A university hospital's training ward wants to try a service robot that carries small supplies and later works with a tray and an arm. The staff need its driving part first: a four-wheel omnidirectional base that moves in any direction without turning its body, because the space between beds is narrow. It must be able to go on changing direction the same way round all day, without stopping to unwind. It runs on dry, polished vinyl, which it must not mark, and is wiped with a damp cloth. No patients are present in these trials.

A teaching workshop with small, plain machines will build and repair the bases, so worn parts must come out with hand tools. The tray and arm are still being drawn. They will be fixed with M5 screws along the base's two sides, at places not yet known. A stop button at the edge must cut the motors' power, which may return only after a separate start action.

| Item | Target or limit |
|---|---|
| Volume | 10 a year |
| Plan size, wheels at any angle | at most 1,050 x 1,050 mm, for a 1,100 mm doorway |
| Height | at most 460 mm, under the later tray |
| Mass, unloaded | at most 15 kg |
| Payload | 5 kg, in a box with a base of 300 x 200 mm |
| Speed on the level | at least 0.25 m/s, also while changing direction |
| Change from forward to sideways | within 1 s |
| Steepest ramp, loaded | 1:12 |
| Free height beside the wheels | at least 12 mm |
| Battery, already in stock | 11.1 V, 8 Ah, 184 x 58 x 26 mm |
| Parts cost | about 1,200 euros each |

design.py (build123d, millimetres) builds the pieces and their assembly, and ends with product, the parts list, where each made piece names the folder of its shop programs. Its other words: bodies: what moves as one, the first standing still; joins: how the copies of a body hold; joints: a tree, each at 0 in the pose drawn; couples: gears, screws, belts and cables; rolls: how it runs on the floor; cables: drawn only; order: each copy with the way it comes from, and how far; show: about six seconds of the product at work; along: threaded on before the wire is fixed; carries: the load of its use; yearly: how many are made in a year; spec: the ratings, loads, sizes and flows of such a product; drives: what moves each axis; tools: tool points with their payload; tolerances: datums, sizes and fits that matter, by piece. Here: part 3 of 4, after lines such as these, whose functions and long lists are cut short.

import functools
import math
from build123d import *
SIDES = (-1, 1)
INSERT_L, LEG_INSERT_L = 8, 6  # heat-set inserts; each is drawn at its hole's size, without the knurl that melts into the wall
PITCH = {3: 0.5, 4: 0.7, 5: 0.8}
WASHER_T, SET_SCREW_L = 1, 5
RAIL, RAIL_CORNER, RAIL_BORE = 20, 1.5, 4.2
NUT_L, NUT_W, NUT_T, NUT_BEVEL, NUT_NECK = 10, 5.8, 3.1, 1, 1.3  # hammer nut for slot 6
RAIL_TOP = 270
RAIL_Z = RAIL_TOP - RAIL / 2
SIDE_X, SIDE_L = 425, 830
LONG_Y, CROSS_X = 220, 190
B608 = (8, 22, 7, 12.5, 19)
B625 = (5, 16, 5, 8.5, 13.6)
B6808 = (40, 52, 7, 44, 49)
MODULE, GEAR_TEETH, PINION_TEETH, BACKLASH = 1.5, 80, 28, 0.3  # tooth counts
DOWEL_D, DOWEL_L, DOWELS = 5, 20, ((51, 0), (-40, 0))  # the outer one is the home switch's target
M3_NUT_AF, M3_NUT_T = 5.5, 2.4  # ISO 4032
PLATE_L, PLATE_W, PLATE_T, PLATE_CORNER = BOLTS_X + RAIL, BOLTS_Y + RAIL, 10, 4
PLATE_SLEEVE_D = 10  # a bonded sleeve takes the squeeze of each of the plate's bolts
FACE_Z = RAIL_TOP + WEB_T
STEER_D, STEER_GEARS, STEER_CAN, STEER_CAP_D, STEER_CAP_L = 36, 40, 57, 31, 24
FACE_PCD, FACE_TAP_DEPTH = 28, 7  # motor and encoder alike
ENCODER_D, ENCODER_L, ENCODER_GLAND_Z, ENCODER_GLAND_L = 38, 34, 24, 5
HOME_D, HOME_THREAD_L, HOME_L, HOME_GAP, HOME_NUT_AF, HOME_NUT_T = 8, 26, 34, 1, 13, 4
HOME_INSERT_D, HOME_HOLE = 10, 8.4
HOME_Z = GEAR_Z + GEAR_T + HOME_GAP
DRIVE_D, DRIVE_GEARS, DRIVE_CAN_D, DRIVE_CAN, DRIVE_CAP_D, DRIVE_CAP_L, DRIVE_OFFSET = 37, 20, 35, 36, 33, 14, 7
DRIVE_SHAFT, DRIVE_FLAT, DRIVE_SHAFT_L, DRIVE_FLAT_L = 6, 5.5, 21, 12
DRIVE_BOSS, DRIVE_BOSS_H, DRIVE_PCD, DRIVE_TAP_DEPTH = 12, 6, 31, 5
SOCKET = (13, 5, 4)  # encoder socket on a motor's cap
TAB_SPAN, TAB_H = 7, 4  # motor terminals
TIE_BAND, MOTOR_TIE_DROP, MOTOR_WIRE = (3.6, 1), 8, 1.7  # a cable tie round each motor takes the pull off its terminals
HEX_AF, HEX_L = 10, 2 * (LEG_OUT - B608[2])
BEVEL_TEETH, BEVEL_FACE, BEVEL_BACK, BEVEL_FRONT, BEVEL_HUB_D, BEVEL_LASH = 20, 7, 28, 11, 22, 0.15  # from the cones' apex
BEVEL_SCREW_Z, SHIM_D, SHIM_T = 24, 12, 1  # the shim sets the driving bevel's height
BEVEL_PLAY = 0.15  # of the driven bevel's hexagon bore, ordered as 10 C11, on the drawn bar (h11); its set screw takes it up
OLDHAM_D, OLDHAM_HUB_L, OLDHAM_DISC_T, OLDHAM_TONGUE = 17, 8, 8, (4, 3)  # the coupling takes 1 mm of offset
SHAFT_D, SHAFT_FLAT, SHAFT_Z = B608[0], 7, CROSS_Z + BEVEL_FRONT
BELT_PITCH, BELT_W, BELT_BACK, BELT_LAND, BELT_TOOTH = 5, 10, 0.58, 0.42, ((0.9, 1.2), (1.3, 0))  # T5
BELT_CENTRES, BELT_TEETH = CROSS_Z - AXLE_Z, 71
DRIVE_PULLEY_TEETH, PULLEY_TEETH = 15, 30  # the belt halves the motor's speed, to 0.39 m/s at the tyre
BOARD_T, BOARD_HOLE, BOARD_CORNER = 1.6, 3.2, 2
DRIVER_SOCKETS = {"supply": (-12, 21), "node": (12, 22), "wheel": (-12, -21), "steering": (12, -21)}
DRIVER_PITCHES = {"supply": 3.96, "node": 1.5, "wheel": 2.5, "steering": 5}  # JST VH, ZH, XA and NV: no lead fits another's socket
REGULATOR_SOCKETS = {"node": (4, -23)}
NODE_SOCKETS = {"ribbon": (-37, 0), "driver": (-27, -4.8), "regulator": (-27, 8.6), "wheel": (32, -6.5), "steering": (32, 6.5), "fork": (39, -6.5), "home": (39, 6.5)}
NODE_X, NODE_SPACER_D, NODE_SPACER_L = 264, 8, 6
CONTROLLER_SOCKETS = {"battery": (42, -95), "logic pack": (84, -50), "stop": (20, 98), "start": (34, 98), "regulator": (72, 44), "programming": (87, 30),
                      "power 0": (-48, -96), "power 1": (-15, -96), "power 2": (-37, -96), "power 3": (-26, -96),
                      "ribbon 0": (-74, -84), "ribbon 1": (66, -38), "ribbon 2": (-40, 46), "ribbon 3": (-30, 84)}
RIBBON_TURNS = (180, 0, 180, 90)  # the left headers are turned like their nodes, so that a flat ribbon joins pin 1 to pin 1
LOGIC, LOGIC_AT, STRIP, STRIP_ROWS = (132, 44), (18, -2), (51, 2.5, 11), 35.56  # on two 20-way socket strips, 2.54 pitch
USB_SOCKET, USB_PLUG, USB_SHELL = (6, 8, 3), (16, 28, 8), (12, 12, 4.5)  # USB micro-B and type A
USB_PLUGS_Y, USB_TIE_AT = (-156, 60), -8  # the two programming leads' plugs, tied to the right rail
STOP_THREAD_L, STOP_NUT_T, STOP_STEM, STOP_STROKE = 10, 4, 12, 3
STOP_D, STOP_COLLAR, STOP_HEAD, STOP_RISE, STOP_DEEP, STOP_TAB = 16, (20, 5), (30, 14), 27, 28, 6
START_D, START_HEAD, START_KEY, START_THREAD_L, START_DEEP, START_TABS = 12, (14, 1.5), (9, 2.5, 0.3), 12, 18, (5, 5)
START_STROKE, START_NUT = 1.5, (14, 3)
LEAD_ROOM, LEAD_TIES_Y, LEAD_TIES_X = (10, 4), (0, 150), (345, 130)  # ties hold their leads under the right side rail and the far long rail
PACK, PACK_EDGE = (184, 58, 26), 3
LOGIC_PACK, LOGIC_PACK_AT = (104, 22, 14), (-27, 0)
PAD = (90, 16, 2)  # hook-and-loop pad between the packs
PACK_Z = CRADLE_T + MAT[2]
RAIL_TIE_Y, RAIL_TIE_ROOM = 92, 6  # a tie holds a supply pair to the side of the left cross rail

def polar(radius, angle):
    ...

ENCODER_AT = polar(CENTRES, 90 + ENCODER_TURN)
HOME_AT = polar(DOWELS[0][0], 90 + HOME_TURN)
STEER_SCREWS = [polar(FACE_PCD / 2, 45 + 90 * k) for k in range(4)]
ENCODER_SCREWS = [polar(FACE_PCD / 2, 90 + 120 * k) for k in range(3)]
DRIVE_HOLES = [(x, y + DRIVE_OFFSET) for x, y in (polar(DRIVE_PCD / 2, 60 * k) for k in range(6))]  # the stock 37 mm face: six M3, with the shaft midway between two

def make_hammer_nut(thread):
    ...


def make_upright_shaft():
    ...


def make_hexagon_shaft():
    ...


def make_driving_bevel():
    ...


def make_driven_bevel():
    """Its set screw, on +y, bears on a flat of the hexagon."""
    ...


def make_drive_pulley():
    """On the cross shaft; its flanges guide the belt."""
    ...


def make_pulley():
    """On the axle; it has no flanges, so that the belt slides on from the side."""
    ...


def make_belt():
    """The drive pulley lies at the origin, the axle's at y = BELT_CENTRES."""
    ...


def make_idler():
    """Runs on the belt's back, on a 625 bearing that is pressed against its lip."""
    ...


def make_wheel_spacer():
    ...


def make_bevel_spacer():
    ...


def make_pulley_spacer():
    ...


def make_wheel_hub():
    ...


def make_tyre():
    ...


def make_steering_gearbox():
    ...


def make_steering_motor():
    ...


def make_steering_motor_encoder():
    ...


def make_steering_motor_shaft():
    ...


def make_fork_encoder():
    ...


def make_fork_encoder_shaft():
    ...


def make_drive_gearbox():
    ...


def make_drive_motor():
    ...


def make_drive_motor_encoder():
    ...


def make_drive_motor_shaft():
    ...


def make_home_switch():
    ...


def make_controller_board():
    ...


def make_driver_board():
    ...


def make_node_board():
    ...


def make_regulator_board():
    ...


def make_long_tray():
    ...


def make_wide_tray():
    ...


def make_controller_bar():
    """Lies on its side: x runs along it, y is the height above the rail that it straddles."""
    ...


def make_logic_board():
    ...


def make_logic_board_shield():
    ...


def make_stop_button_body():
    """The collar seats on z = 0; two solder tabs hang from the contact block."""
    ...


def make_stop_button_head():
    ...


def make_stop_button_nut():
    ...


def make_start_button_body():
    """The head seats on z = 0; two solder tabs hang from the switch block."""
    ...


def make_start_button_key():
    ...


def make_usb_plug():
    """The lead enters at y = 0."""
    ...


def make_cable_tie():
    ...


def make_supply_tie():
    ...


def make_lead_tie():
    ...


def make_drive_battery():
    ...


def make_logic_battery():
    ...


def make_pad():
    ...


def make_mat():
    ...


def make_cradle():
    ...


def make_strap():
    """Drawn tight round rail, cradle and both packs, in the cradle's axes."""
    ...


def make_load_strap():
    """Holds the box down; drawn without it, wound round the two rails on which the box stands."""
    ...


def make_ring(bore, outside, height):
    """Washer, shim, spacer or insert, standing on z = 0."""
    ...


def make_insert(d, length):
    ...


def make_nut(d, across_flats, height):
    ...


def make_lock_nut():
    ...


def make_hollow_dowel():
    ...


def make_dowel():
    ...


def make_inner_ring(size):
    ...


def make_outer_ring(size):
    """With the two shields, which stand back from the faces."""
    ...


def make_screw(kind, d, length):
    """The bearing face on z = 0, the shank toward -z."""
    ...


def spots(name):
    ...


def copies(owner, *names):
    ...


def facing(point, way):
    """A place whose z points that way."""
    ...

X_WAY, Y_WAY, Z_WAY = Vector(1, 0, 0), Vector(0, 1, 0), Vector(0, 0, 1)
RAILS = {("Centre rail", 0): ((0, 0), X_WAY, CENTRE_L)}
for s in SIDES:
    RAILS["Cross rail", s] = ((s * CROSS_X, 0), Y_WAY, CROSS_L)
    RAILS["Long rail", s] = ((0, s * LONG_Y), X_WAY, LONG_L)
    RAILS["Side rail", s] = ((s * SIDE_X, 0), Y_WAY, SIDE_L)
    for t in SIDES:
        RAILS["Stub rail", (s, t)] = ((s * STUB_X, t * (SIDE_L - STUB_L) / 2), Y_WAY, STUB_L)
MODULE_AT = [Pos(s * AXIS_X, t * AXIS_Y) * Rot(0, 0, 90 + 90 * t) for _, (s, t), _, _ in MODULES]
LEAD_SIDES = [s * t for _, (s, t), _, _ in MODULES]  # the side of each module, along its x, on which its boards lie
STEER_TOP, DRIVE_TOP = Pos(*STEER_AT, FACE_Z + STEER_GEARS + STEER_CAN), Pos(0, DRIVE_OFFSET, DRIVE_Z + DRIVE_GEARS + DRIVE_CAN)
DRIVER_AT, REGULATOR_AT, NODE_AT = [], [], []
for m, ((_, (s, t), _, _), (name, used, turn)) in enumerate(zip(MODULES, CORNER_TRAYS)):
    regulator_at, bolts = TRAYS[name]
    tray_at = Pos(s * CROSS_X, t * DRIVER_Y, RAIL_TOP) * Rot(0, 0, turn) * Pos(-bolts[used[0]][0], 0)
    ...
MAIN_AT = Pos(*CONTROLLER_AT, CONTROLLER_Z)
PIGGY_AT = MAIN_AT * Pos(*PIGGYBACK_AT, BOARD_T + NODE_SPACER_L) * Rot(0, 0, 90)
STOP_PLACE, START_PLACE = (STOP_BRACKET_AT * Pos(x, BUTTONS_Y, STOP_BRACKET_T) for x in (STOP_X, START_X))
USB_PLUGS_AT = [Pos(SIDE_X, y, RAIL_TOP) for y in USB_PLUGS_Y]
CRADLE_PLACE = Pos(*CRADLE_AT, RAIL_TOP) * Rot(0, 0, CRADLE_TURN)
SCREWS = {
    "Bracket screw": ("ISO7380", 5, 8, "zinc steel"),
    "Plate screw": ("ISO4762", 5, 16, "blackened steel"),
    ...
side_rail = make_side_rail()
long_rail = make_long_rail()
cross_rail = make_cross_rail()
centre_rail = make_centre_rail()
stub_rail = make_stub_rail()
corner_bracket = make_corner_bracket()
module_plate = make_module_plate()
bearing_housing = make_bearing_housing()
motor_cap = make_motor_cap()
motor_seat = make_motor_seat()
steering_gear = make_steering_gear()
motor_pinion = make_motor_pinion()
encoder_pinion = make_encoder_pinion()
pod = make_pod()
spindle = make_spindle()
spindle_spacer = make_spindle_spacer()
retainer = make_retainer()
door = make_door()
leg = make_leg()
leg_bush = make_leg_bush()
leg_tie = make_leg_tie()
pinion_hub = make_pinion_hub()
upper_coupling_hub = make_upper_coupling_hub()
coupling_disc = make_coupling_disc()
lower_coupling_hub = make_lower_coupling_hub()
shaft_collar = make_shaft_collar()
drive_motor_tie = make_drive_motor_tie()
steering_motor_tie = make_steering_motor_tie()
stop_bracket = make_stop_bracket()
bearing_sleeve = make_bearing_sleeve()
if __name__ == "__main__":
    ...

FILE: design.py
    upright_shaft = make_upright_shaft()
    hexagon_shaft = make_hexagon_shaft()
    driving_bevel = make_driving_bevel()
    driven_bevel = make_driven_bevel()
    pulley = make_pulley()
    drive_pulley = make_drive_pulley()
    idler = make_idler()
    belt = make_belt()
    wheel_spacer = make_wheel_spacer()
    bevel_spacer = make_bevel_spacer()
    pulley_spacer = make_pulley_spacer()
    wheel_hub = make_wheel_hub()
    tyre = make_tyre()
    steering_gearbox = make_steering_gearbox()
    steering_motor = make_steering_motor()
    steering_motor_encoder = make_steering_motor_encoder()
    steering_motor_shaft = make_steering_motor_shaft()
    fork_encoder = make_fork_encoder()
    fork_encoder_shaft = make_fork_encoder_shaft()
    drive_gearbox = make_drive_gearbox()
    drive_motor = make_drive_motor()
    drive_motor_encoder = make_drive_motor_encoder()
    drive_motor_shaft = make_drive_motor_shaft()
    home_switch = make_home_switch()
    controller_board = make_controller_board()
    driver_board = make_driver_board()
    node_board = make_node_board()
    regulator_board = make_regulator_board()
    long_tray = make_long_tray()
    wide_tray = make_wide_tray()
    controller_bar = make_controller_bar()
    logic_board = make_logic_board()
    logic_board_shield = make_logic_board_shield()
    stop_button_body = make_stop_button_body()
    stop_button_head = make_stop_button_head()
    stop_button_nut = make_stop_button_nut()
    start_button_body = make_start_button_body()
    start_button_key = make_start_button_key()
    start_button_nut = make_nut(START_D, *START_NUT)
    cradle = make_cradle()
    drive_battery = make_drive_battery()
    logic_battery = make_logic_battery()
    pad = make_pad()
    strap = make_strap()
    load_strap = make_load_strap()
    dowel = make_dowel()
    small_outer = make_outer_ring(B608)
    small_inner = make_inner_ring(B608)
    large_outer = make_outer_ring(B6808)
    large_inner = make_inner_ring(B6808)
    idler_outer = make_outer_ring(B625)
    idler_inner = make_inner_ring(B625)
    hollow_dowel = make_hollow_dowel()
    lock_nut = make_lock_nut()
    hammer_nut_5 = make_hammer_nut(5)
    hammer_nut_3 = make_hammer_nut(3)
    insert_4 = make_insert(4, INSERT_L)
    insert_5 = make_insert(5, LEG_INSERT_L)
    nut_3 = make_nut(3, M3_NUT_AF, M3_NUT_T)
    home_nut = make_nut(HOME_D, HOME_NUT_AF, HOME_NUT_T)
    plate_sleeve = make_ring(5.3, PLATE_SLEEVE_D, PLATE_T)
    large_washer_5 = make_ring(5.3, 15, WASHER_T)
    large_washer_4 = make_ring(4.3, 12, WASHER_T)
    shim = make_ring(SHAFT_D + 0.1, SHIM_D, SHIM_T)
    board_spacer = make_ring(BOARD_HOLE, NODE_SPACER_D, NODE_SPACER_L)
    usb_plug = make_usb_plug()
    cable_tie = make_cable_tie()
    supply_tie = make_supply_tie()
    lead_tie = make_lead_tie()
    insert_8 = make_ring(HOME_D, HOME_INSERT_D, INSERT_L)
    mat = make_mat()
    screw = {name: make_screw(*size[:3]) for name, size in SCREWS.items()}
    assembly = Compound(children=[
        *[at * side_rail for at in spots("Side rail")],  # Side rail
        *[at * long_rail for at in spots("Long rail")],  # Long rail
        *[at * cross_rail for at in spots("Cross rail")],  # Cross rail
        *[at * centre_rail for at in spots("Centre rail")],  # Centre rail
        *[at * stub_rail for at in spots("Stub rail")],  # Stub rail
        *[at * corner_bracket for at in spots("Corner bracket")],  # Corner bracket
        *[at * module_plate for at in spots("White plate")],  # White plate
        *[at * module_plate for at in spots("Black plate")],  # Black plate
        *[at * bearing_housing for at in spots("Bearing housing")],  # Bearing housing
        *[at * motor_cap for at in spots("White cap")],  # White cap
        *[at * motor_cap for at in spots("Black cap")],  # Black cap
        *[at * motor_seat for at in spots("Motor seat")],  # Motor seat
        *[at * steering_gear for at in spots("White steering gear")],  # White steering gear
        *[at * steering_gear for at in spots("Black steering gear")],  # Black steering gear
        *[at * motor_pinion for at in spots("White motor pinion")],  # White motor pinion
        *[at * motor_pinion for at in spots("Black motor pinion")],  # Black motor pinion
        *[at * encoder_pinion for at in spots("White encoder pinion")],  # White encoder pinion
        *[at * encoder_pinion for at in spots("Black encoder pinion")],  # Black encoder pinion
        *[at * pod for at in spots("White pod")],  # White pod
        *[at * pod for at in spots("Black pod")],  # Black pod
        *[at * spindle for at in spots("Spindle")],  # Spindle
        *[at * spindle_spacer for at in spots("Spindle spacer")],  # Spindle spacer
        *[at * retainer for at in spots("Retainer")],  # Retainer
        *[at * door for at in spots("Door")],  # Door
        *[at * leg for at in spots("Leg")],  # Leg
        *[at * leg_bush for at in spots("Leg bush")],  # Leg bush
        *[at * leg_tie for at in spots("Leg tie")],  # Leg tie
        *[at * pinion_hub for at in spots("Pinion hub")],  # Pinion hub
        *[at * upper_coupling_hub for at in spots("Upper coupling hub")],  # Upper coupling hub
        *[at * coupling_disc for at in spots("Coupling disc")],  # Coupling disc
        *[at * lower_coupling_hub for at in spots("Lower coupling hub")],  # Lower coupling hub
        *[at * shaft_collar for at in spots("Shaft collar")],  # Shaft collar
        *[at * drive_motor_tie for at in spots("Drive motor tie")],  # Drive motor tie
        *[at * steering_motor_tie for at in spots("Steering motor tie")],  # Steering motor tie
        *[at * stop_bracket for at in spots("Stop bracket")],  # Stop bracket
        *[at * bearing_sleeve for at in spots("Bearing sleeve")],  # Bearing sleeve
        *[at * upright_shaft for at in spots("Upright shaft")],  # Upright shaft
        *[at * hexagon_shaft for at in spots("Hexagon shaft")],  # Hexagon shaft
        *[at * driving_bevel for at in spots("Driving bevel")],  # Driving bevel
        *[at * driven_bevel for at in spots("Driven bevel")],  # Driven bevel
        *[at * pulley for at in spots("Pulley")],  # Pulley
        *[at * drive_pulley for at in spots("Drive pulley")],  # Drive pulley
        *[at * idler for at in spots("Idler")],  # Idler
        *[at * belt for at in spots("Belt")],  # Belt
        *[at * wheel_spacer for at in spots("Wheel spacer")],  # Wheel spacer
        *[at * bevel_spacer for at in spots("Bevel spacer")],  # Bevel spacer
        *[at * pulley_spacer for at in spots("Pulley spacer")],  # Pulley spacer
        *[at * wheel_hub for at in spots("Wheel hub")],  # Wheel hub
        *[at * tyre for at in spots("Tyre")],  # Tyre
        *[at * steering_gearbox for at in spots("Steering gearbox")],  # Steering gearbox
        *[at * steering_motor for at in spots("Steering motor")],  # Steering motor
        *[at * steering_motor_encoder for at in spots("Steering motor encoder")],  # Steering motor encoder
        *[at * steering_motor_shaft for at in spots("Steering motor shaft")],  # Steering motor shaft
        *[at * fork_encoder for at in spots("Fork encoder")],  # Fork encoder
        *[at * fork_encoder_shaft for at in spots("Fork encoder shaft")],  # Fork encoder shaft
        *[at * drive_gearbox for at in spots("Drive gearbox")],  # Drive gearbox
        *[at * drive_motor for at in spots("Drive motor")],  # Drive motor
        *[at * drive_motor_encoder for at in spots("Drive motor encoder")],  # Drive motor encoder
        *[at * drive_motor_shaft for at in spots("Drive motor shaft")],  # Drive motor shaft
        *[at * home_switch for at in spots("Home switch")],  # Home switch

        *[at * controller_board for at in spots("Controller board")],  # Controller board
        *[at * driver_board for at in spots("Driver board")],  # Driver board
        *[at * node_board for at in spots("Node board")],  # Node board
        *[at * regulator_board for at in spots("Regulator board")],  # Regulator board
        *[at * long_tray for at in spots("Long tray")],  # Long tray
        *[at * wide_tray for at in spots("Wide tray")],  # Wide tray
        *[at * controller_bar for at in spots("Controller bar")],  # Controller bar
        *[at * logic_board for at in spots("Logic board")],  # Logic board
        *[at * logic_board_shield for at in spots("Logic board shield")],  # Logic board shield
        *[at * stop_button_body for at in spots("Stop button body")],  # Stop button body
        *[at * stop_button_head for at in spots("Stop button head")],  # Stop button head
        *[at * stop_button_nut for at in spots("Stop button nut")],  # Stop button nut
        *[at * start_button_body for at in spots("Start button body")],  # Start button body
        *[at * start_button_key for at in spots("Start button key")],  # Start button key
        *[at * start_button_nut for at in spots("Start button nut")],  # Start button nut
        *[at * cradle for at in spots("Cradle")],  # Cradle
        *[at * drive_battery for at in spots("Drive battery")],  # Drive battery
        *[at * logic_battery for at in spots("Logic battery")],  # Logic battery
        *[at * pad for at in spots("Pad")],  # Pad
        *[at * strap for at in spots("Strap")],  # Strap
        *[at * load_strap for at in spots("Load strap")],  # Load strap
        *[at * dowel for at in spots("Dowel")],  # Dowel
        *[at * hollow_dowel for at in spots("Hollow dowel")],  # Hollow dowel
        *[at * small_outer for at in spots("608 outer ring")],  # 608 outer ring
        *[at * small_inner for at in spots("608 inner ring")],  # 608 inner ring
        *[at * large_outer for at in spots("6808 outer ring")],  # 6808 outer ring
        *[at * large_inner for at in spots("6808 inner ring")],  # 6808 inner ring
        *[at * idler_outer for at in spots("625 outer ring")],  # 625 outer ring
        *[at * idler_inner for at in spots("625 inner ring")],  # 625 inner ring
        *[at * hammer_nut_5 for at in spots("Hammer nut M5")],  # Hammer nut M5
        *[at * hammer_nut_3 for at in spots("Hammer nut M3")],  # Hammer nut M3
        *[at * insert_4 for at in spots("Insert M4")],  # Insert M4
        *[at * insert_5 for at in spots("Insert M5")],  # Insert M5
        *[at * nut_3 for at in spots("Pinion nut")],  # Pinion nut
        *[at * nut_3 for at in spots("Board nut")],  # Board nut
        *[at * home_nut for at in spots("Home switch nut")],  # Home switch nut
        *[at * lock_nut for at in spots("Idler nut")],  # Idler nut
        *[at * plate_sleeve for at in spots("Plate sleeve")],  # Plate sleeve
        *[at * large_washer_5 for at in spots("Plate washer")],  # Plate washer
        *[at * large_washer_5 for at in spots("Tie washer")],  # Tie washer
        *[at * large_washer_4 for at in spots("End washer")],  # End washer
        *[at * large_washer_4 for at in spots("Flange washer")],  # Flange washer
        *[at * large_washer_4 for at in spots("Cap washer")],  # Cap washer
        *[at * large_washer_5 for at in spots("Idler washer")],  # Idler washer
        *[at * shim for at in spots("Shim")],  # Shim
        *[at * board_spacer for at in spots("Board spacer")],  # Board spacer
        *[at * usb_plug for at in spots("USB plug")],  # USB plug
        *[at * cable_tie for at in spots("Cable tie")],  # Cable tie
        *[at * supply_tie for at in spots("Supply tie")],  # Supply tie
        *[at * lead_tie for at in spots("Lead tie")],  # Lead tie
        *[at * insert_8 for at in spots("Insert M8")],  # Insert M8
        *[at * mat for at in spots("Mat")],  # Mat
        *[at * screw["Bracket screw"] for at in spots("Bracket screw")],  # Bracket screw
        *[at * screw["Plate screw"] for at in spots("Plate screw")],  # Plate screw
        *[at * screw["Face screw"] for at in spots("Face screw")],  # Face screw
        *[at * screw["Pinion set screw"] for at in spots("Pinion set screw")],  # Pinion set screw
        *[at * screw["Hub set screw"] for at in spots("Hub set screw")],  # Hub set screw
        *[at * screw["Hub screw"] for at in spots("Hub screw")],  # Hub screw
        *[at * screw["Housing screw"] for at in spots("Housing screw")],  # Housing screw
        *[at * screw["Flange screw"] for at in spots("Flange screw")],  # Flange screw
        *[at * screw["Idler screw"] for at in spots("Idler screw")],  # Idler screw
        *[at * screw["Cap screw"] for at in spots("Cap screw")],  # Cap screw
        *[at * screw["Drive motor screw"] for at in spots("Drive motor screw")],  # Drive motor screw
        *[at * screw["Motor seat screw"] for at in spots("Motor seat screw")],  # Motor seat screw
        *[at * screw["Set screw"] for at in spots("Set screw")],  # Set screw
        *[at * screw["End screw"] for at in spots("End screw")],  # End screw
        *[at * screw["Tie screw"] for at in spots("Tie screw")],  # Tie screw
        *[at * screw["Leg screw"] for at in spots("Leg screw")],  # Leg screw
        *[at * screw["Door screw"] for at in spots("Door screw")],  # Door screw
        *[at * screw["Tray screw"] for at in spots("Tray screw")],  # Tray screw
        *[at * screw["Bar screw"] for at in spots("Bar screw")],  # Bar screw
        *[at * screw["Stop bracket screw"] for at in spots("Stop bracket screw")],  # Stop bracket screw
        *[at * screw["Cradle screw"] for at in spots("Cradle screw")],  # Cradle screw
        *[at * screw["Board screw"] for at in spots("Board screw")],  # Board screw
        *[at * screw["Spacer screw"] for at in spots("Spacer screw")],  # Spacer screw
    ])


# ---------------------------------------------------------------- cables

PLUG_H = 14  # a lead runs straight this far out of its plug
RED, DARK, GREY, BROWN, IVORY = "#8c2a22 rubber", "black rubber", "#9a9fa0 plastic", "#6a5038 rubber", "#e6e4d8 rubber"
# Kinds of lead: diameter of a strand, pitch of the strands at a plug, and their finishes
BATTERY_PAIR, SUPPLY_PAIR, MOTOR_PAIR, THIN_PAIR = (4, 7.2, [DARK, RED]), (2.2, DRIVER_PITCHES["supply"], [RED, DARK]), (MOTOR_WIRE, DRIVER_PITCHES["wheel"], [RED, DARK]), (1.5, 2.5, [RED, DARK])
THREE_CORES = (1.2, 2, [RED, DARK, BROWN])
# a ribbon is ten joined cores; the other leads on this line are several cores in one sheath
RIBBON, SIGNAL, SENSOR, USB = (1, 1.27, 10 * [GREY]), (3, 0, [DARK]), (2.5, 0, [BROWN]), (3.5, 0, [IVORY])


def numbers(vector):
    return [round(v, 4) + 0.0 for v in vector]


def outlet(at, point, way=Z_WAY, across=X_WAY, pitch=None, straight=PLUG_H):
    """Where a lead leaves a part: its plane, the pitch of its terminals, and the points and headings of its first stretch."""
    plane = Plane(at * Location(Plane(point, x_dir=across, z_dir=way)))
    return plane, pitch, [(plane.origin + plane.z_dir * straight, plane.z_dir)]


def socket(at, sockets, name, **more):
    return outlet(at, (*sockets[name], BOARD_T), **more)


def tied_tabs(at, can_d, cap_l, side):
    """From a motor's terminals over its cap, and down its side under the tie."""
    plane, pitch, run = outlet(at, (0, 0, cap_l + TAB_H), across=Y_WAY, pitch=TAB_SPAN, straight=2)
    reach, top = (can_d + MOTOR_WIRE) / 2 + 0.1, cap_l + TAB_H + 2
    stretch = [((side * reach / 2, 0, top + reach / 2), X_WAY * side), ((side * reach, 0, top), -Z_WAY), ((side * reach, 0, -MOTOR_TIE_DROP - TIE_BAND[0]), -Z_WAY)]
    return plane, pitch, run + [((at * Pos(*point)).position, Plane(at * facing(point, way)).z_dir) for point, way in stretch]


def lead(kind, start, end, way, at=Location()):
    """The strands of one lead, side by side from outlet to outlet, through the points of its way."""
    d, plug_pitch, finishes = kind
    (first, first_pitch, run), (last, last_pitch, [(arrival, _)]) = start, end
    free = [run[-1][0], *[(at * Pos(*p)).position for p in way], arrival]
    chords = [(b - a).normalized() for a, b in zip(free, free[1:])]
    points = [first.origin, *[p for p, _ in run], *free[1:], last.origin]
    tangents = [first.z_dir, *[t for _, t in run], *[(a + b).normalized() for a, b in zip(chords, chords[1:])], *2 * [-last.z_dir]]
    across = [first.x_dir]
    for a, b in zip(tangents, tangents[1:]):
        across.append(across[-1] - (a + b) * (across[-1].dot(b) / (1 + a.dot(b))))
    twist = math.degrees(math.atan2(across[-1].cross(last.x_dir).dot(tangents[-1]), across[-1].dot(last.x_dir)))
    shares = [*len(run) * [0], *[k / (len(way) + 1) for k in range(len(way) + 2)], 1]
    across = [w.rotate(Axis((0, 0, 0), t), twist * share) for w, t, share in zip(across, tangents, shares)]
    pitches = 2 * [first_pitch or plug_pitch] + (len(points) - 4) * [min(plug_pitch, 1.3 * d)] + 2 * [last_pitch or plug_pitch]
    return [{"d": d, "finish": finish, "through": [["frame", numbers(p + w * pitch * (k - (len(finishes) - 1) / 2)), numbers(t)] for p, t, w, pitch in zip(points, tangents, across, pitches)]}
            for k, finish in enumerate(finishes)]


def button_way(side):
    """Under the right side rail and the far long rail, on one side of their middles and through their ties."""
    off, z = side * LEAD_ROOM[0] / 4, RAIL_TOP - RAIL - LEAD_ROOM[1] / 2
    along_side = [(SIDE_X + off, y + step, z) for y in LEAD_TIES_Y for step in (-12, 0, 12)]
    along_far = [(x + step, LONG_Y + off, z) for x in LEAD_TIES_X for step in (12, 0, -12)]
    under_plug_tie, corner = (SIDE_X + off, USB_PLUGS_Y[1], z - LEAD_ROOM[1] / 2), (SIDE_X - RAIL + off, LONG_Y - RAIL / 2 + off, z - LEAD_ROOM[1])
    return [*along_side[:3], under_plug_tie, *along_side[3:], corner, *along_far]


# The ways of a corner's own leads, in its module's axes; where a lead lies under others
LONG_TRAY_WAYS = {"wheel motor": [(36, 12, 329), (85, 75, 338), (112, 162, 332)], "steering motor": [(38, 88, 343), (95, 128, 350), (134, 168, 340)],
                  "wheel": [(16, 51, 362), (52, 85, 362), (58, 140, 330)], "steering": [(14, 128, 370), (42, 141, 320)], "home": [(28, 62, 331), (38, 122, 318)],
                  "fork": [(-94, 85, 299), (-80, 135, 304), (-10, 165, 314), (28, 161, 312)], "driver": [(100, 176, 316), (104, 235, 318), (128, 240, 318)],
                  "regulator": [(118, 138, 326), (154, 175, 326), (163, 220, 316)]}
WIDE_TRAY_WAYS = {"wheel": [(-16, 51, 362), (-52, 85, 362), (-54, 132, 322)], "steering": [(-12, 130, 372), (-43, 155, 322)], "home": [(28, 62, 331), (30, 120, 322), (-22, 160, 312)],
                  "fork": [(-94, 84, 301), (-72, 116, 314), (-46, 128, 310)]}
CORNER_WAYS = [
    {**LONG_TRAY_WAYS, "fork": [(-112, 92, 299), (-120, 150, 300), (-75, 190, 303), (5, 192, 312), (37, 172, 312)]},
    {**WIDE_TRAY_WAYS, "wheel motor": [(-36, 12, 329), (-95, 80, 336), (-116, 166, 335)], "steering motor": [(-38, 88, 343), (-74, 130, 340), (-88, 170, 330)],
     "driver": [(-92, 148, 312), (-50, 222, 308), (10, 250, 302), (-40, 266, 304), (-86, 238, 316)], "regulator": [(-128, 166, 318)]},
    {**WIDE_TRAY_WAYS, "wheel motor": [(-36, 6, 329), (-90, 2, 326), (-165, -4, 318), (-198, 50, 318), (-160, 115, 340), (-153, 195, 330)],
     "steering motor": [(-38, 84, 343), (-90, 98, 332), (-175, 108, 318), (-200, 160, 318), (-182, 202, 324)], "driver": [(-120, 130, 312), (-160, 130, 310), (-172, 158, 316)],
     "regulator": [(-110, 176, 314), (-115, 204, 316)]},
    LONG_TRAY_WAYS]
# The ways from the controller to each corner
SUPPLY_WAYS = [[(-54, -68, 326), (-110, -128, 312), (-205, -150, 320)], [(8, -56, 328), (51, -72, 294), (87, -101, 280), (150, -112, 280), (200, -116, 298), (222, -136, 320)],
               [(-46, -24, 334), (-108, 12, 304), (-145, 36, 266), *[((RAIL + RAIL_TIE_ROOM) / 2 - CROSS_X, RAIL_TIE_Y + y, RAIL_Z) for y in (-18, -6, 6, 18)], (-146, 134, 272), (-146, 152, 312), (-180, 180, 326)],
               [(-12, -16, 338), (40, 70, 346), (130, 118, 322), (210, 142, 322)]]
RIBBON_WAYS = [[(-86, -40, 330), (-130, -75, 298), (-150, -135, 288), (-160, -200, 298), (-205, -220, 318)],
               [(90, 12, 334), (140, -2, 325), (180, -50, 305), (163, -130, 300), (165, -200, 296), (207, -220, 316)],
               [(-54, 96, 331), (-105, 125, 310), (-122, 190, 292), (-155, 222, 292), (-207, 221, 314)],
               [(-18, 152, 336), (50, 222, 345), (130, 226, 300), (205, 220, 314)]]

# Supply rails
#   motors  11.1 V, 14 A rated and 20 A peak   drive battery, XT60 lead of 4 mm2, 30 A fuse, 30 A relay, then a 7.5 A fuse and a pair of 1.3 mm2 to each driver board (4.9 A at most)
#   logic   11.1 V, 2 A    either battery through its diode, 2 A fuse, main switch, then two cores of each node's ribbon
#   5 V     1 A each       five regulator boards: one for each node with its three encoders, one for the Wi-Fi module and the logic board
#   The Wi-Fi module reads the drive battery, the motors' rail and the logic rail. Each pack's thermistor goes to its own protection board; the packs are charged off the robot.
# In each corner
#   drive motor, steering motor     one H-bridge each on the driver board, whose DRV8701 chops at 1.6 A (drive) or 3.2 A (steering); a pair of 0.5 mm2 to the motor's tabs
#   their encoders, fork encoder    inputs of the node board; a four-core lead each
#   home switch                     input of the node board, fed from the logic rail; a three-core lead
#   driver board, regulator board   eight-core and three-core lead from the node board, which is on the controller's bus by the ribbon
# Stop and start button, a pair each to the controller
#   The stop button drops a self-holding relay, which only the start button picks up again. That relay charges the motors' rail through 10 ohm before the 30 A relay closes.
#   It also feeds the run line of the ribbons: without it the bridges sleep, and two relays on each driver board short the steering motor, and the drive motor through 1.5 ohm.
#   The gear motors have no brakes of their own.
CABLES = []
for m, at in enumerate(MODULE_AT):
    ways = CORNER_WAYS[m]
    node = functools.partial(socket, NODE_AT[m], NODE_SOCKETS)
    driver = functools.partial(socket, DRIVER_AT[m], DRIVER_SOCKETS)
    for name, cap, can_d, cap_d, cap_l in (("wheel", at * DRIVE_TOP, DRIVE_CAN_D, DRIVE_CAP_D, DRIVE_CAP_L), ("steering", at * STEER_TOP, STEER_D, STEER_CAP_D, STEER_CAP_L)):
        CABLES += lead(MOTOR_PAIR, tied_tabs(cap, can_d, cap_l, LEAD_SIDES[m]), driver(name, pitch=DRIVER_PITCHES[name]), ways[f"{name} motor"], at)
        CABLES += lead(SIGNAL, outlet(cap, (0, cap_d / 2 + SOCKET[2], cap_l / 2), Y_WAY, straight=4), node(name), ways[name], at)
    gland = outlet(at * Pos(*ENCODER_AT, FACE_Z), (-ENCODER_D / 2 - ENCODER_GLAND_L, 0, ENCODER_GLAND_Z), -X_WAY, Y_WAY, straight=4)
    CABLES += lead(SENSOR, gland, node("fork"), ways["fork"], at)
    CABLES += lead(SENSOR, outlet(at, (*HOME_AT, HOME_Z + HOME_L), straight=8), node("home"), ways["home"], at)
    CABLES += lead(SENSOR, node("driver"), driver("node"), ways["driver"], at)
    CABLES += lead(THREE_CORES, node("regulator", across=Y_WAY), socket(REGULATOR_AT[m], REGULATOR_SOCKETS, "node"), ways["regulator"], at)
    CABLES += lead(SUPPLY_PAIR, socket(MAIN_AT, CONTROLLER_SOCKETS, f"power {m}"), driver("supply"), SUPPLY_WAYS[m])
    CABLES += lead(RIBBON, socket(MAIN_AT, CONTROLLER_SOCKETS, f"ribbon {m}", across=Vector(polar(1, 90 + RIBBON_TURNS[m]))), node("ribbon", across=Y_WAY), RIBBON_WAYS[m])

controller = functools.partial(socket, MAIN_AT, CONTROLLER_SOCKETS)
CABLES += lead(BATTERY_PAIR, outlet(CRADLE_PLACE, (PACK[0] / 2, 0, PACK_Z + PACK[2] * 2 / 3), X_WAY, Y_WAY, straight=8), controller("battery", across=-X_WAY, straight=24),
               [(115, -165, 298), (127, -122, 310), (100, -84, 338), (60, -58, 346)])
CABLES += lead(THIN_PAIR, outlet(CRADLE_PLACE * Pos(*LOGIC_PACK_AT), (LOGIC_PACK[0] / 2, 0, PACK_Z + PACK[2] + PAD[2] + LOGIC_PACK[2] / 2), X_WAY, Y_WAY), controller("logic pack"),
               [(75, -172, 312), (112, -125, 296), (124, -55, 298), (108, -12, 322)])
CABLES += lead(THIN_PAIR, outlet(STOP_PLACE, (0, 0, -STOP_DEEP - STOP_TAB), -Z_WAY, Y_WAY, TAB_SPAN, 3), controller("stop"),
               [(404, -58, 226), (419, -36, 240), *button_way(-1), (76, 208, 244), (50, 186, 262), (42, 174, 300), (33, 160, 322)])
CABLES += lead(THIN_PAIR, outlet(START_PLACE, (0, 0, -START_DEEP - START_TABS[1]), -Z_WAY, X_WAY, START_TABS[0], 3), controller("start"),
               [(407, -97, 236), (425, -72, 238), (427, -40, 245), *button_way(1), (80, 216, 243), (58, 194, 262), (54, 182, 300), (47, 160, 322)])
CABLES += lead(THREE_CORES, controller("regulator"), socket(PIGGY_AT, REGULATOR_SOCKETS, "node"), [(78, 109, 336)])
CABLES += lead(USB, outlet(MAIN_AT * Pos(*LOGIC_AT, BOARD_T), (LOGIC[0] / 2, 0, STRIP[2] + BOARD_T + USB_SOCKET[2] / 2), X_WAY, Y_WAY), outlet(USB_PLUGS_AT[0], (0, 0, USB_PLUG[2] / 2), Y_WAY, straight=3),
               [(190, 48, 300), (283, 41, 286), (409, -15, 277), (498, -52, 274), (514, -108, 274), (482, -142, 275), (442, -132, 276)])
CABLES += lead(USB, controller("programming"), outlet(USB_PLUGS_AT[1], (0, 0, USB_PLUG[2] / 2), Y_WAY, straight=3), [(112, 78, 336), (200, 68, 300), (310, 84, 285), (383, 101, 279), (418, 84, 276)])

# ---------------------------------------------------------------- pieces

def made(folder, material, finish):
    return {"folder": folder, "material": material, "finish": finish}


def bought(name, material, finish, grams, *threads):
    return {"bought": name, "material": material, "finish": finish, "grams": grams, **({"threads": list(threads)} if threads else {})}


def thread(d, start, end, male=False, pitch=None):
    return {"male": male, "d": d, "pitch": pitch or PITCH[d], "from": list(start), "to": list(end)}


def face_threads(holes, depth):
    return [thread(3, (x, y, 0), (x, y, depth)) for x, y in holes]


WHITE, BLACK = "white plastic", "black plastic"
STEERING_MOTOR = "planetary gear motor 36 mm, 12 V, 110 rpm, 1.5 N m at 2.2 A, encoder"
DRIVE_MOTOR = "spur gear motor 37 mm, 12 V, 200 rpm, 0.36 N m at 1.2 A, encoder"
FORK_ENCODER = "incremental shaft encoder 38 mm, 600 pulses, 5 V"
LARGE_BEARING = "thin section ball bearing 6808-2Z, 40 x 52 x 7, radial, 3.4 kN"
LOGIC_BOARD = "programmable-logic computer board, 5 V 2 W, on two 20-way socket strips"
STOP_BUTTON = "latching mushroom stop switch, 16 mm panel hole, 30 mm head, 1 NC, 24 V 3 A"
START_BUTTON = "panel push button 12 mm, momentary, flush, 2 A"
PIECES = {
    **{name: made(name.lower().replace(" ", "_"), "aluminium 6063-T6", "aluminium") for name in ("Side rail", "Long rail", "Cross rail", "Centre rail", "Stub rail")},
    **{f"{colour} {name}": made(folder, "PETG", finish) for colour, finish in (("White", WHITE), ("Black", BLACK)) for name, folder in (
        ("plate", "module_plate"), ("cap", "motor_cap"), ("pod", "pod"),
        ("steering gear", "steering_gear"), ("motor pinion", "motor_pinion"), ("encoder pinion", "encoder_pinion"))},
    **{name: made(name.lower().replace(" ", "_"), "PETG", WHITE) for name in ("Leg", "Wheel hub", "Pulley", "Drive pulley", "Idler", "Wheel spacer", "Bevel spacer", "Pulley spacer", "Stop bracket")},
    **{name: made(name.lower().replace(" ", "_"), "PETG", BLACK) for name in ("Door", "Long tray", "Wide tray", "Controller bar")},
    "Cradle": made("cradle", "PETG", "#e8601c plastic"),
    **{name: made(name.lower().replace(" ", "_"), "aluminium 6061-T6", "aluminium") for name in ("Leg tie", "Bearing sleeve", "Shaft collar", "Pinion hub", "Bearing housing", "Spindle", "Spindle spacer", "Retainer")},
    "Motor seat": made("motor_seat", "aluminium 5052-H32", "aluminium"),
    "Leg bush": made("leg_bush", "stainless steel 303", "stainless steel"),
    "Upright shaft": made("upright_shaft", "hardened shaft steel", "ground steel"),
    "Hexagon shaft": made("hexagon_shaft", "steel C45", "blackened steel"),
    "Controller board": made("controller_board", "FR4", "#8a4524 plastic"),
    "Driver board": made("driver_board", "FR4", "#8e1f24 plastic"),
    "Node board": made("node_board", "FR4", "#1d3470 plastic"),
    "Regulator board": made("regulator_board", "FR4", "#1c5c38 plastic"),
    "Corner bracket": bought("corner bracket 38 x 38 x 18 for profile 20, die-cast", "aluminium A380", "aluminium", 15),
    "Hammer nut M5": bought("hammer nut for profile 20, slot 6, M5, steel", "mild steel", "zinc steel", 1, thread(5, (0, 0, NUT_NECK), (0, 0, -NUT_T))),
    "Hammer nut M3": bought("hammer nut for profile 20, slot 6, M3, steel", "mild steel", "zinc steel", 1.3, thread(3, (0, 0, NUT_NECK), (0, 0, -NUT_T))),
    "Steering gearbox": bought(STEERING_MOTOR, "steel", "#7d8c8c paint", 160, *face_threads(STEER_SCREWS, FACE_TAP_DEPTH)),
    "Steering motor": bought(STEERING_MOTOR, "steel", "#566e66 paint", 200),
    "Steering motor encoder": bought(STEERING_MOTOR, "ABS", BLACK, 15),
    "Steering motor shaft": bought(STEERING_MOTOR, "steel C45", "steel", 12),
    "Drive gearbox": bought(DRIVE_MOTOR, "steel", "#59625f paint", 80, *face_threads(DRIVE_HOLES, DRIVE_TAP_DEPTH)),
    "Drive motor": bought(DRIVE_MOTOR, "steel", "#2b3432 paint", 150),
    "Drive motor encoder": bought(DRIVE_MOTOR, "ABS", BLACK, 10),
    "Drive motor shaft": bought(DRIVE_MOTOR, "steel C45", "steel", 6),
    "Fork encoder": bought(FORK_ENCODER, "aluminium", "#2c4a8a paint", 75, *face_threads(ENCODER_SCREWS, FACE_TAP_DEPTH)),
    "Fork encoder shaft": bought(FORK_ENCODER, "stainless steel 303", "steel", 7),
    "Home switch": bought("inductive proximity switch M8 x 1, 2 mm, NPN open collector, 6 to 36 V", "brass", "#6b4a34 paint", 10, thread(HOME_D, (0, 0, 0), (0, 0, HOME_THREAD_L), True, 1)),
    **{name: bought(f"Oldham coupling hub {OLDHAM_D} mm, blind bore {bore}", "aluminium", "aluminium", 4, thread(4, (bore / 2, 0, OLDHAM_HUB_L / 2), (OLDHAM_D / 2, 0, OLDHAM_HUB_L / 2)))
       for name, bore in (("Upper coupling hub", DRIVE_SHAFT), ("Lower coupling hub", SHAFT_D))},
    "Coupling disc": bought(f"Oldham coupling disc {OLDHAM_D} mm, 2.2 N m, 4.4 N m peak", "acetal (POM)", BLACK, 1.9),
    "Driving bevel": bought("mitre gear, module 1.5, 20 teeth, bore 8, steel", "steel C45", "blackened steel", 52, thread(4, (SHAFT_D / 2, 0, BEVEL_SCREW_Z), (BEVEL_HUB_D / 2, 0, BEVEL_SCREW_Z))),
    "Driven bevel": bought("mitre gear, module 1.5, 20 teeth, hexagon bore 10, steel", "steel C45", "blackened steel", 48, thread(4, (0, (HEX_AF + BEVEL_PLAY) / 2, BEVEL_SCREW_Z), (0, BEVEL_HUB_D / 2, BEVEL_SCREW_Z))),
    "Belt": {**bought(f"toothed belt T5, {BELT_W} wide, endless, {BELT_TEETH * BELT_PITCH} long, {BELT_TEETH} teeth", "rubber", "black rubber", 9), "flexible": True},
    "Tyre": bought("solid tyre 80 x 22, bore 62, non-marking", "rubber", "#d4d6d0 rubber", 48),
    "6808 outer ring": bought(LARGE_BEARING, "bearing steel", "ground steel", 22),
    "6808 inner ring": bought(LARGE_BEARING, "bearing steel", "ground steel", 12),
    "608 outer ring": {"bought": "BEARING 608"},
    "608 inner ring": {"bought": "BEARING 608"},
    "625 outer ring": {"bought": "BEARING 625"},
    "625 inner ring": {"bought": "BEARING 625"},
    "Logic board": bought(LOGIC_BOARD, "FR4", BLACK, 38),
    "Logic board shield": bought(LOGIC_BOARD, "steel", "tin", 4),
    "Stop button body": bought(STOP_BUTTON, "PA6", BLACK, 10, thread(STOP_D, (0, 0, -STOP_THREAD_L), (0, 0, 0), True, 1)),
    "Stop button head": bought(STOP_BUTTON, "PA6", "red plastic", 6),
    "Stop button nut": bought("panel nut M16 x 1, nylon", "PA6", "grey plastic", 1.5, thread(STOP_D, (0, 0, 0), (0, 0, STOP_NUT_T), pitch=1)),
    "Start button body": bought(START_BUTTON, "stainless steel 304", "stainless steel", 5, thread(START_D, (0, 0, -START_THREAD_L), (0, 0, 0), True, 0.75)),
    "Start button key": bought(START_BUTTON, "stainless steel 304", "stainless steel", 0.8),
    "Start button nut": bought("panel nut M12 x 0.75, nickel-plated brass", "brass", "nickel", 1.1, thread(START_D, (0, 0, 0), (0, 0, START_NUT[1]), pitch=0.75)),
    "Drive battery": bought("lithium polymer battery pack 11.1 V 8000 mAh 30C with protection board and thermistor, XT60 lead", "lithium polymer", "#ee6a22 plastic", 600),
    "Logic battery": bought("lithium polymer battery pack 11.1 V 1000 mAh with protection board and thermistor", "lithium polymer", "#b4b2aa plastic", 75),
    "Pad": bought("self-adhesive hook-and-loop pad 90 x 16", "fabric", "black fabric", 1),
    "Mat": bought("self-adhesive non-slip rubber mat 120 x 48 x 1", "rubber", "black rubber", 6),
    "Strap": bought("hook-and-loop battery strap, 22 wide", "fabric", "black fabric", 6),
    "Load strap": bought("hook-and-loop strap, back to back, 25 wide, 1200 long", "fabric", "black fabric", 35),
    "USB plug": bought("moulded USB type A plug of a programming lead", "PVC", WHITE, 6),
    "Cable tie": bought("cable tie 3.6 x 140, nylon", "PA6", WHITE, 0.6),
    "Lead tie": bought("cable tie 3.6 x 140, nylon", "PA6", WHITE, 0.6),
    "Supply tie": bought("cable tie 3.6 x 140, black nylon", "PA6", BLACK, 0.6),
    "Drive motor tie": bought("cable tie 3.6 x 140, black nylon", "PA6", BLACK, 0.6),
    "Steering motor tie": bought("cable tie 3.6 x 150, black nylon", "PA6", BLACK, 0.6),
    "Dowel": {"bought": f"ISO2338 {DOWEL_D}x{DOWEL_L}"},
    "Hollow dowel": bought("hollow dowel 8 x 6, bore 5.5, steel", "steel", "steel", 1.2),
    "Insert M4": {"bought": f"INSERT M4x{INSERT_L}"},
    "Insert M5": {"bought": f"INSERT M5x{LEG_INSERT_L}"},
    "Insert M8": bought("knurled heat-set insert with fine thread M8 x 1, 8 long, for a 10 mm hole, brass", "brass", "brass", 2, thread(HOME_D, (0, 0, INSERT_L), (0, 0, 0), pitch=1)),
    "Pinion nut": {"bought": "ISO4032 M3"},
    "Board nut": {"bought": "ISO4032 M3"},
    "Home switch nut": {"bought": "ISO4035 M8x1"},
    "Idler nut": {"bought": "ISO7040 M5"},
    "Plate sleeve": bought("aluminium round spacer M5 x 10, plain, outside 10", "aluminium", "aluminium", 1.5),
    "Plate washer": bought("large washer ISO7093 M5, 15 x 1, zinc steel", "mild steel", "zinc steel", 1.2),
    **{name: bought("large washer ISO7093 M5, 15 x 1, black steel", "mild steel", "blackened steel", 1.2) for name in ("Tie washer", "Idler washer")},
    **{name: bought("large washer ISO7093 M4, 12 x 1, zinc steel", "mild steel", "zinc steel", 0.8) for name in ("Flange washer", "Cap washer")},
    "End washer": bought("large washer ISO7093 M4, 12 x 1, black steel", "mild steel", "blackened steel", 0.8),
    "Shim": bought("shim ring 8 x 12 x 1, steel", "steel", "steel", 0.5),
    "Board spacer": bought("wide spacer M3 x 6, bore 3.2, outside 8, nylon", "PA6", WHITE, 0.3),
    **{name: {"bought": f"{kind} {'' if kind == 'TAPPING' else 'M'}{d}x{length}", "finish": finish} for name, (kind, d, length, finish) in SCREWS.items()},
}

# ---------------------------------------------------------------- what moves, what is joined, and the order of assembly

STEERING_RATIO, BELT_RATIO, MESH_EFFICIENCY = GEAR_TEETH / PINION_TEETH, PULLEY_TEETH / DRIVE_PULLEY_TEETH, 0.9
VOLTS, MOTOR_VOLTS, WHEEL_LIMIT, STEERING_LIMIT = 11.1, 12, 1.6, 3.2  # and the amperes at which the bridges chop
BODIES, JOINTS, COUPLES, DRIVES, JOINS, ORDER = {"frame": []}, [], [], [], [], []


def rating(torque, amps, rpm, ratio, limit):
    """At the joint, from a gear motor's rated point; the peak is its torque at the driver's limit."""
    rated = torque * ratio * MESH_EFFICIENCY
    return {"rated": round(rated, 2), "peak": round(rated * limit / amps, 2), "speed": round(6 * rpm / ratio * VOLTS / MOTOR_VOLTS)}


def step(parts, way=None, travel=30):
    return {"put": parts, "from": numbers(way), "travel": travel} if way else {"put": parts}


def group(name, *steps):
    return {"group": name, "steps": list(steps)}


for number, (key, (_, way, length)) in enumerate(RAILS.items(), 1):
    ORDER.append(group(f"rail {number}", step(copies(key, key[0])), step(copies(key, "Hammer nut M5", "Hammer nut M3"), way, length + RAIL)))
    ORDER.append(step([f"@rail {number}"], *([Z_WAY] if number > 1 else [])))
ORDER += [step(copies((a, b), "Corner bracket"), Vector(a, b).normalized(), 15) for a in SIDES for b in SIDES]
ORDER += [step(copies(tuple(way), "Bracket screw"), way, 45) for way in (X_WAY, -X_WAY, Y_WAY, -Y_WAY)]
